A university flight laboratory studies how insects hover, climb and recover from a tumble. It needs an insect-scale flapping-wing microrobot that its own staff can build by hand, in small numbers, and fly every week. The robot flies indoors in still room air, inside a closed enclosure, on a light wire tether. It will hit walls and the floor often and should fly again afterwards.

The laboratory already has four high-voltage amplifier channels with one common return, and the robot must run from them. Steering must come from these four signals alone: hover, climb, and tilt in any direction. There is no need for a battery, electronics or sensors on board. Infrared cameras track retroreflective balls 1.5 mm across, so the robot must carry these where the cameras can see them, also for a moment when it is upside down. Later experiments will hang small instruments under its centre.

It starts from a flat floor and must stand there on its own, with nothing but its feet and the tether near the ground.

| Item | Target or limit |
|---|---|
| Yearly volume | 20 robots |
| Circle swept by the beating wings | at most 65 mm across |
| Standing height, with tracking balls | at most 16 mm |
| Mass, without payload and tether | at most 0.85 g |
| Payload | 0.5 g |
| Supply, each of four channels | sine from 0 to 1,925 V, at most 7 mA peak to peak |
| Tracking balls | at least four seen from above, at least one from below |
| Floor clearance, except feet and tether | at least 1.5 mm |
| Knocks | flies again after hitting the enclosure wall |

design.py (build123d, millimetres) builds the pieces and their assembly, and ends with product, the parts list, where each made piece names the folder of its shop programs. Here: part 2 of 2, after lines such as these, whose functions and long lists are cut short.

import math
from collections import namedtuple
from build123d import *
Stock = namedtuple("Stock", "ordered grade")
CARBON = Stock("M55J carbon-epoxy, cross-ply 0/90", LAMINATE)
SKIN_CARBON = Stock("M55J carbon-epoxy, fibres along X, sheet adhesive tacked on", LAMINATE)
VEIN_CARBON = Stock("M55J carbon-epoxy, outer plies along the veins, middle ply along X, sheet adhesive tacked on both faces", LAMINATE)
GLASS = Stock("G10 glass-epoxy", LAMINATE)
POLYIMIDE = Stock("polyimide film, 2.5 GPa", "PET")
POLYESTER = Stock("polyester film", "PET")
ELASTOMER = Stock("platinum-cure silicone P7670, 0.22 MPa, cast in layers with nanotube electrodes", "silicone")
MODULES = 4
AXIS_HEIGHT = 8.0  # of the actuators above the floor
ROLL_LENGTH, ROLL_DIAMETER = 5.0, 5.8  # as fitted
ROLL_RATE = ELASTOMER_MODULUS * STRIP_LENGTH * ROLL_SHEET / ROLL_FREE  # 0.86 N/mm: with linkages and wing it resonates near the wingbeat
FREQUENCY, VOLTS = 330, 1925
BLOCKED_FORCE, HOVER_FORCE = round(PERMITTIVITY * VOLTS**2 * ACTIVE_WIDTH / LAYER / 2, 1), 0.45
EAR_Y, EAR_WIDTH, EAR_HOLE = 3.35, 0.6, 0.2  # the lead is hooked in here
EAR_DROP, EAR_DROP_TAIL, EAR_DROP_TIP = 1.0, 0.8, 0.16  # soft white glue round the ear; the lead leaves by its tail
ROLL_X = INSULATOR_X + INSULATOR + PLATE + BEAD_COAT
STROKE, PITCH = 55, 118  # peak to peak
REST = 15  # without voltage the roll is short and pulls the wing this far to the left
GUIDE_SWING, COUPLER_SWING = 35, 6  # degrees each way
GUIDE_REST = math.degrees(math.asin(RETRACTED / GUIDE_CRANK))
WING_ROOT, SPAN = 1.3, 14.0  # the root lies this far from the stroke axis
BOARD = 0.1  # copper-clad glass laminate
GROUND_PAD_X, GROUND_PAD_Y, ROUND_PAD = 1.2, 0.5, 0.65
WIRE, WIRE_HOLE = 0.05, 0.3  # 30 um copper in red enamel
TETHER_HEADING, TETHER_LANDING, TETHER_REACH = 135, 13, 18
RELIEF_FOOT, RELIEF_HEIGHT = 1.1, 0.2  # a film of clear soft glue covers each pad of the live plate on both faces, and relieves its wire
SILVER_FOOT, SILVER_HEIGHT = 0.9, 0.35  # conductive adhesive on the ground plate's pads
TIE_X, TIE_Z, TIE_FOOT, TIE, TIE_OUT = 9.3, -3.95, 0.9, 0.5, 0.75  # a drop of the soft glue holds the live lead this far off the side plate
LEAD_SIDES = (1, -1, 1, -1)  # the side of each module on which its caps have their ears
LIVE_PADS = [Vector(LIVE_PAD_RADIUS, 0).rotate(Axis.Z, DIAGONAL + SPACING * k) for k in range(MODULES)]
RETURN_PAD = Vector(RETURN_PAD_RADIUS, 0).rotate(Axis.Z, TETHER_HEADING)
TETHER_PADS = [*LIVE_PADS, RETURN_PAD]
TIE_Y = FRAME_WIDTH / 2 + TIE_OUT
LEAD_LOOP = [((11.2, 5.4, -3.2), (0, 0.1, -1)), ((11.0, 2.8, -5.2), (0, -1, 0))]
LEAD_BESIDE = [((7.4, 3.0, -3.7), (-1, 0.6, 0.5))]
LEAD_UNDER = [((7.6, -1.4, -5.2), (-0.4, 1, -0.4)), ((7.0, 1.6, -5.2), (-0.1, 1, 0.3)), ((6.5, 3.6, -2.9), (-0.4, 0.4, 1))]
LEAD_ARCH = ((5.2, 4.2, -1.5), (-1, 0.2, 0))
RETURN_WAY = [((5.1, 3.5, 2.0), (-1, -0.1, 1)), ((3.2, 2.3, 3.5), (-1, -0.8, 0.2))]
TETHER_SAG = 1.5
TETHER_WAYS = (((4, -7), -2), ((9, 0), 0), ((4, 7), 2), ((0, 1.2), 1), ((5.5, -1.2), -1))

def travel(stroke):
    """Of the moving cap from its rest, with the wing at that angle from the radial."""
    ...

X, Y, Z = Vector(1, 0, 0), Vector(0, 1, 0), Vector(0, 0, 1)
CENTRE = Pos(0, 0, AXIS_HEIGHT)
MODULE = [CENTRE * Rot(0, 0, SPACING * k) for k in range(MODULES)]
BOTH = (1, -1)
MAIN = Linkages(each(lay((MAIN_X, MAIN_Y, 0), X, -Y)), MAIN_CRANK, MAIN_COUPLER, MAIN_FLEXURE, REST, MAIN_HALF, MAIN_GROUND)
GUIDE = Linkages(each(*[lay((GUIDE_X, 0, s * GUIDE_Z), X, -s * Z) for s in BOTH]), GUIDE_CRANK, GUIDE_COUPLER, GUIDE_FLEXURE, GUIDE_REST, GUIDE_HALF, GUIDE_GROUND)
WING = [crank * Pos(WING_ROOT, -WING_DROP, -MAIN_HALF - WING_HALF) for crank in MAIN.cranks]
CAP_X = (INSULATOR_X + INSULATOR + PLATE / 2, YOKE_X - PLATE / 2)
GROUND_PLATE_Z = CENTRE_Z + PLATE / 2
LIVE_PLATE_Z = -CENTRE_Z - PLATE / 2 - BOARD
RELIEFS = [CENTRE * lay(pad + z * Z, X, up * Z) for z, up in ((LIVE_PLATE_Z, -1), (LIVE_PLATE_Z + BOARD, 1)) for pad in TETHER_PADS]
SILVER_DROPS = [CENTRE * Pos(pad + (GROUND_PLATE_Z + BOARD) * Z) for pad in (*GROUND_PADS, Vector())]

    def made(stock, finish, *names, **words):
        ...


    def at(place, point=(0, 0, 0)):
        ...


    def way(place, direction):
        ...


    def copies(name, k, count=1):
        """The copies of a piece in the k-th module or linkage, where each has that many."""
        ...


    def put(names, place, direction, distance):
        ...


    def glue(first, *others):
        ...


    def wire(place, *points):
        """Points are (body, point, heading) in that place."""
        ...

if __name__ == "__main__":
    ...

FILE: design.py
    def linkage(kind, places, k, name, slider, pivot_name, swing, rest, web):
        """Bodies, flexures, bonds and lay-up of one slider-crank. Gives the crank, and the skins that other pieces are glued to."""
        (ground_film,), (input_film,), (block,) = (copies(f"{kind} {piece}", k) for piece in ("ground film", "input film", "block"))
        ground, coupler, driven = (copies(f"{kind} {piece} skin", k, 2) for piece in ("ground", "coupler", "input"))
        cheeks = copies(f"{kind} crank skin", k, 4)
        crank_body, coupler_body = f"{name} crank", f"{name} coupler"
        pivot, axis = places.pivots[k], way(places.pivots[k], Y)
        bodies[slider] += [*driven, input_film]
        bodies[crank_body] = [block, *cheeks, ground_film]
        bodies[coupler_body] = coupler
        glue(ground_film, *ground, *cheeks[:2])
        glue(input_film, *driven, *coupler, *cheeks[2:])
        glue(*coupler)  # through the film's bond holes
        glue(block, *cheeks)
        glue(web, *ground)
        joints.append({"name": pivot_name, "type": "hinge", "on": "frame", "moves": crank_body, "at": at(pivot), "axis": axis, "range": [-swing - rest, swing - rest], "flexes": ground_film})
        joints.append({"name": f"{name} coupler flexure", "type": "hinge", "on": crank_body, "moves": coupler_body, "at": at(places.crank_pins[k]), "axis": axis,
                       "range": [rest - swing - COUPLER_SWING, rest + swing + COUPLER_SWING], "flexes": input_film})
        # The loop has no pin: its pivot is the input film's short flexure, next to the input link
        loops.append({"between": [slider, coupler_body], "at": at(places.input_pins[k]), "axis": axis})
        for strip, film, links in zip(("ground", "input"), (ground_film, input_film), ((ground, cheeks[:2]), (driven, coupler, cheeks[2:]))):
            order.append({"group": f"{name} {strip} strip", "steps": [{"put": [film]}, *[put([skin], pivot, s * Z, 2) for sheet, s in zip(zip(*links), BOTH) for skin in sheet]]})
        order.append({"group": f"{name} linkage", "steps": [{"put": [f"@{name} ground strip"]}, put([block], places.cranks[k], -Z, 2), put([f"@{name} input strip"], places.cranks[k], -Z, 3)]})
        return crank_body, ground[0], driven[1], cheeks[1:3]

    def beat(phase):
        """The wing trails, so its pitch is greatest at mid-stroke."""
        move = {}
        for k in range(MODULES):
            angle = math.radians(phase + 180 * k)
            move[f"actuator {k + 1}"] = round((SHORTEST + LONGEST) / 2 - (LONGEST - SHORTEST) / 2 * math.cos(angle), 3)
            move[f"pitch {k + 1}"] = round(PITCH / 2 * math.sin(angle), 1)
        return {"move": move, "seconds": 0.16, "steady": True}

    BLACK, GRAPHITE, AMBER, RED = "#1b1b1d plastic", "#34363a plastic", "#f5d21e plastic", "#d2402e plastic"
    IVORY, PALE = "#d9cfa6 plastic", "#eee2d2 plastic"
    SHORTEST, LONGEST = math.ceil(1000 * travel(STROKE / 2)) / 1000, math.floor(1000 * travel(-STROKE / 2)) / 1000
    bodies, joins, joints, loops, springs, drives, cables, order = {"frame": []}, [], [], [], [], [], [], []

    for k, module in enumerate(MODULE):
        n, side = k + 1, LEAD_SIDES[k]
        sides, ladders, shelves, legs, caps, guide_connectors, spars = (copies(name, k, 2) for name in ("Side plate", "Ladder web", "Guide shelf", "Leg", "End cap", "Guide connector", "Wing spar"))
        ribs, drops = copies("Cross rib", k, 4), copies("Ear drop", k, 2)
        beads, films = ([f"{end} {piece}-{n}" for end in ("Return", "Live")] for piece in ("bead", "electrodes"))
        front, rear, slider = f"Front web-{n}", f"Rear web-{n}", f"slider {n}"

        for plate, strut in zip(sides, legs):
            glue(plate, *ladders, front, rear, strut)
        glue(ladders[0], front, rear, *ribs[:2])
        glue(ladders[1], front, rear, *ribs[2:])
        glue(front, *shelves)
        glue(rear, "Centre frame-1", "Centre frame-2")

        # Actuator: under voltage the roll pushes the outer cap, the yoke and three connectors outward, and it pulls them back.
        bodies[slider] = [films[1], beads[1], caps[1], drops[1], f"Live seal-{n}", f"Yoke-{n}", f"Main connector-{n}", *guide_connectors]
        glue(f"Insulator-{n}", rear, caps[0])
        glue(f"Locating key-{n}", rear)
        for bead, film, cap, drop in zip(beads, films, caps, drops):
            glue(bead, f"Roll-{n}", film, cap)
            glue(drop, cap)
        glue(f"Yoke-{n}", caps[1], f"Main connector-{n}", *guide_connectors)
        glue(f"Live seal-{n}", caps[1])
        roll_ends = [at(module, (x, 0, 0)) for x in (ROLL_X, ROLL_X + ROLL_LENGTH)]
        # Nothing slides or bends here: the roll stretches, and is motor and spring in one, with no stator or rotor
        joints.append({"name": f"actuator {n}", "type": "slide", "on": "frame", "moves": slider, "at": roll_ends[1], "axis": way(module, X), "range": [SHORTEST, LONGEST], "flexes": f"Roll-{n}"})
        springs.append({"copy": f"Roll-{n}", "from": ["frame", roll_ends[0]], "to": [slider, roll_ends[1]], "rate": round(ROLL_RATE, 2)})
        drives.append({"joint": f"actuator {n}", "by": [f"Roll-{n}", caps[1]], "rated": HOVER_FORCE, "peak": BLOCKED_FORCE, "speed": round(math.pi * FREQUENCY * (LONGEST - SHORTEST))})
        order.append({"group": f"actuator {n}", "steps": [
            {"put": [f"Roll-{n}"]}, *[{"put": [film], "in_place": "wound"} for film in films], {"put": beads, "in_place": "poured"},
            put([caps[0]], module, -X, 3), put([caps[1]], module, X, 3), put([f"Yoke-{n}"], module, X, 3),
            {"put": [f"Live seal-{n}"], "in_place": "poured"}, {"put": drops, "in_place": "poured"}]})

        # Leads: live to the moving cap, return from the fixed one. Each is hooked in the ear, set in the bead and relieved by a drop.
        def on_side(body, *points):
            return [(body, *[(x, side * y, z) for x, y, z in point]) for point in points]

        live_ear, return_ear = ([((x, EAR_Y + EAR_HOLE / 2, up * z), up * Z) for z in (EAR_WIDTH / 2, EAR_DROP_TAIL)] for x, up in ((CAP_X[1], -1), (CAP_X[0], 1)))
        tie = [((TIE_X + s * TIE / 2, TIE_Y, TIE_Z), -X) for s in BOTH]
        wire(module, *on_side(slider, *live_ear), *on_side("frame", *LEAD_LOOP, *tie), *[("frame", *point) for point in (*(LEAD_BESIDE if side > 0 else LEAD_UNDER), LEAD_ARCH)],
             *[("frame", LIVE_PADS[0] + (LIVE_PLATE_Z + BOARD + z) * Z, -Z) for z in (RELIEF_HEIGHT, 0)])
        wire(module, *on_side("frame", *return_ear, *RETURN_WAY, *[((GROUND_PAD_X, GROUND_PAD_Y, GROUND_PLATE_Z + BOARD + z), -Z) for z in (SILVER_HEIGHT, 0)]))
        glue(f"Lead tie-{n}", sides[side < 0])

        # The main linkage stands on the right side plate, and the guides on their shelves.
        crank, foot, driven, prongs = linkage("Main", MAIN, k, f"main {n}", slider, f"stroke {n}", STROKE / 2, REST, front)
        glue(foot, sides[1])
        glue(driven, f"Main connector-{n}")
        for i, level in enumerate(("upper", "lower")):
            _, foot, driven, _ = linkage("Guide", GUIDE, 2 * k + i, f"{level} guide {n}", slider, f"{level} guide {n}", GUIDE_SWING, GUIDE_REST, front)
            glue(foot, shelves[i])
            glue(driven, guide_connectors[i])

        # Wing: air load and inertia pitch it against the spring of its hinge film.
        bodies[crank] += [*spars, f"Root packer-{n}"]
        bodies[f"wing {n}"] = [f"Vein frame-{n}", f"Hinge strip-{n}", f"Membrane-{n}", f"Hinge film-{n}"]
        glue(f"Hinge film-{n}", *spars, f"Vein frame-{n}", f"Hinge strip-{n}")
        glue(f"Vein frame-{n}", f"Membrane-{n}")
        glue(spars[0], prongs[0])
        glue(f"Root packer-{n}", spars[1], prongs[1])
        joints.append({"name": f"pitch {n}", "type": "hinge", "on": crank, "moves": f"wing {n}", "at": at(WING[k], (SPAN / 2, 0, 0)), "axis": way(WING[k], X),
                       "range": [-PITCH / 2, PITCH / 2], "flexes": f"Hinge film-{n}", "holds_by": "load"})
        order.append({"group": f"wing {n}", "steps": [
            {"put": [f"Hinge film-{n}"]}, put([spars[0], f"Vein frame-{n}"], WING[k], Z, 2), put([spars[1], f"Hinge strip-{n}"], WING[k], -Z, 2), put([f"Membrane-{n}"], WING[k], Z, 2)]})

        # The three laps are glued with the films flat, as they lie when free. Until they have set, the module hangs with its front down,
        # and a weight of PRELOAD stretches the roll by two clips on the moving cap, where it stands out of the side windows.
        # Released, the roll draws the cranks to their rest.
        order.append({"group": f"module {n}", "steps": [
            {"put": [ladders[1]]}, put([front, rear], module, Z, 3), put([ladders[0]], module, Z, 3),
            put([sides[0]], module, Y, 3), put([sides[1]], module, -Y, 3),
            put(ribs[:2], module, Z, 2), put(ribs[2:], module, -Z, 2), put(shelves, module, X, 2),
            {"put": [f"Insulator-{n}"], "path": [way(module, X), [5 * v for v in way(module, Y)]]},
            put([f"@actuator {n}"], module, side * Y, 8),
            put([f"Locating key-{n}"], module, -X, 2), put([f"Main connector-{n}", *guide_connectors], module, X, 3),
            put([f"@main {n} linkage"], module, X, 3), put([f"@upper guide {n} linkage", f"@lower guide {n} linkage"], module, X, 3),
            put([f"@wing {n}"], WING[k], X, 3), put([f"Root packer-{n}"], module, Z, 2),
            put([legs[0]], module, Y, 2), put([legs[1]], module, -Y, 2), {"put": [f"Lead tie-{n}"], "in_place": "poured"}]})

    # A jumper joins the two plates; the tether's five wires hang from the lower one and trail away over the floor.
    wire(CENTRE, ("frame", GROUND_PLATE_Z * Z, -Z), *[("frame", RETURN_PAD + (LIVE_PLATE_Z + BOARD + z) * Z, -Z) for z in (RELIEF_HEIGHT, 0)])
    for pad, (sag, lane) in zip(TETHER_PADS, TETHER_WAYS):
        start = pad.rotate(Axis.Z, -TETHER_HEADING) + (AXIS_HEIGHT + LIVE_PLATE_Z) * Z
        wire(Rot(0, 0, TETHER_HEADING), ("frame", start, -Z), ("frame", start - RELIEF_HEIGHT * Z, -Z), ("frame", (*sag, TETHER_SAG), (1, 0, -0.3)),
             *[("frame", (x, lane, WIRE), X) for x in (TETHER_LANDING, TETHER_REACH)])

    glue("Upper brace-1", "Side plate-2", "Side plate-7")
    glue("Lower brace-1", "Side plate-3", "Side plate-6")
    reliefs, silver = copies("Strain relief", 0, len(RELIEFS)), copies("Silver drop", 0, len(SILVER_DROPS))
    glue("Ground plate-1", "Centre frame-1", *silver)
    glue("Live plate-1", "Centre frame-2", *reliefs)
    for k, seat in enumerate(("Ladder web-3", "Ladder web-5", "Ladder web-7", "Upper brace-1", "Ground plate-1", "Ladder web-4", "Cross rib-12")):
        glue(f"Marker-{k + 1}", seat)
    order += [
        {"put": ["@module 1"]}, put(["Centre frame-1", "Centre frame-2"], MODULE[0], -X, 3),
        *[put([f"@module {k + 1}"], MODULE[k], X, 5) for k in range(1, MODULES)],
        # A pin in its bore and the hub's, slit to pass the bar, centres the live plate while the glue sets
        put(["Ground plate-1", "Upper brace-1"], CENTRE, Z, 5), put(["Live plate-1", "Lower brace-1"], CENTRE, -Z, 8),
        put(copies("Marker", 0, 5), CENTRE, Z, 4), put(["Marker-6", "Marker-7"], CENTRE, -Z, 5),
        *[{"put": [drop], "in_place": "poured"} for drop in (*silver, *reliefs)],
    ]

    product = {
        "name": "Four-winged flying microrobot",
        "yearly": 20,  # built by hand in one laboratory
        "pieces": {
            **made(CARBON, BLACK, "Side plate", "Ladder web", "Front web", "Rear web", "Cross rib", "Guide shelf", "Leg", "End cap", "Upper brace", "Lower brace"),
            **made(CARBON, BLACK, "Main block", "Guide block", "Root packer"),
            **made(SKIN_CARBON, BLACK, *[f"{kind} {link} skin" for kind in ("Main", "Guide") for link in ("ground", "input", "coupler", "crank")], "Wing spar", "Hinge strip"),
            **made(VEIN_CARBON, BLACK, "Vein frame"),
            **made(GLASS, IVORY, "Insulator", "Main connector", "Guide connector"),
            **made(GLASS, PALE, "Centre frame"),
            **made(GLASS, BLACK, "Yoke", "Locating key"),
            **made(POLYIMIDE, AMBER, "Main ground film", "Main input film", "Guide ground film", "Guide input film", "Hinge film", flexible=True),
            **made(POLYESTER, "clear", "Membrane"),
            **made(ELASTOMER, "#8b8079 plastic", "Roll"),
            **made(Stock("copper-clad glass-epoxy", "FR4"), PALE, "Ground plate", "Live plate"),
            **{f"{end} electrodes": {"bought": f"single-wall carbon nanotube ink, the five {end.lower()} films of a roll", "material": "resin", "finish": GRAPHITE, "grams": 0.00004, "flexible": True} for end in ("Live", "Return")},
            # Adhesives and varnish are put on by hand
            **{f"{end} bead": {"bought": f"carbon-filled conductive resin adhesive, 3 mg at a roll's {end.lower()} end", "material": "resin", "finish": GRAPHITE, "grams": 0.003} for end in ("Live", "Return")},
            "Live seal": {"bought": "black insulating resin varnish, 40 kV/mm, brushed on", "material": "resin", "finish": GRAPHITE, "grams": 0.004},
            "Ear drop": {"bought": "flexible white resin adhesive, one small drop", "material": "resin", "finish": "#e8e0d4 plastic", "grams": 0.0003},
            "Lead tie": {"bought": "flexible insulating resin adhesive, one small drop", "material": "resin", "finish": "clear", "grams": 0.0004},
            "Strain relief": {"bought": "flexible insulating resin adhesive, one drop", "material": "resin", "finish": "clear", "grams": 0.0001},
            "Silver drop": {"bought": "silver-filled conductive resin adhesive, one small drop", "material": "resin", "finish": "#e4ded8 plastic", "grams": 0.0004},
            "Marker": {"bought": "retroreflective marker ball 1.5 mm on a foot", "finish": "#8e8e8e plastic", "material": "glass", "grams": 0.0045},
        },
        "bodies": bodies,
        "joins": joins,
        "joints": joints,
        "loops": loops,
        "springs": springs,
        "drives": drives,
        # Supply: four amplifiers off the robot, each a sine of 0 to 1,925 V at 330 Hz and 6.6 mA peak to peak, with one common return.
        # Channel n: tether wire > pad n of the live plate > live lead > live bead > five live electrodes > the 1.3 nF of roll n
        # > five return electrodes > return bead > return lead > ground plate > jumper > return pad of the live plate > tether's return wire.
        # There is no brake, encoder or driver on board: cameras follow the markers. The wires have only their enamel, so it flies in an enclosure.
        "cables": cables,
        "order": order,
        "tools": [{"on": "Live plate-1", "at": at(CENTRE, LIVE_PLATE_Z * Z), "payload_kg": 0.0005}],
        "carries": [{"on": ["Live plate-1"], "newtons": 0.005}],
        "balances": True,
        "show": [*[beat(phase) for phase in range(30, 3 * 360 + 1, 30)], {"move": {name: 0 for name in beat(0)["move"]}, "seconds": 0.4}],
        "spec": {
            "grams": 0.75,
            "size": [57, 57, None],
            "volts": VOLTS,
            "watts": 0.8,  # in hover; 2.9 VA go in and out of the rolls
            "work": [{"drive": f"actuator {k + 1}", "by": "motor", "out": f"stroke {k + 1}", "travel": STROKE, "newtons": 0.06, "rated": HOVER_FORCE} for k in range(MODULES)],
            "loads": [{"on": f"Vein frame-{k + 1}", "newtons": 0.004, "way": [0, 0, 1]} for k in range(MODULES)],
        },
    }
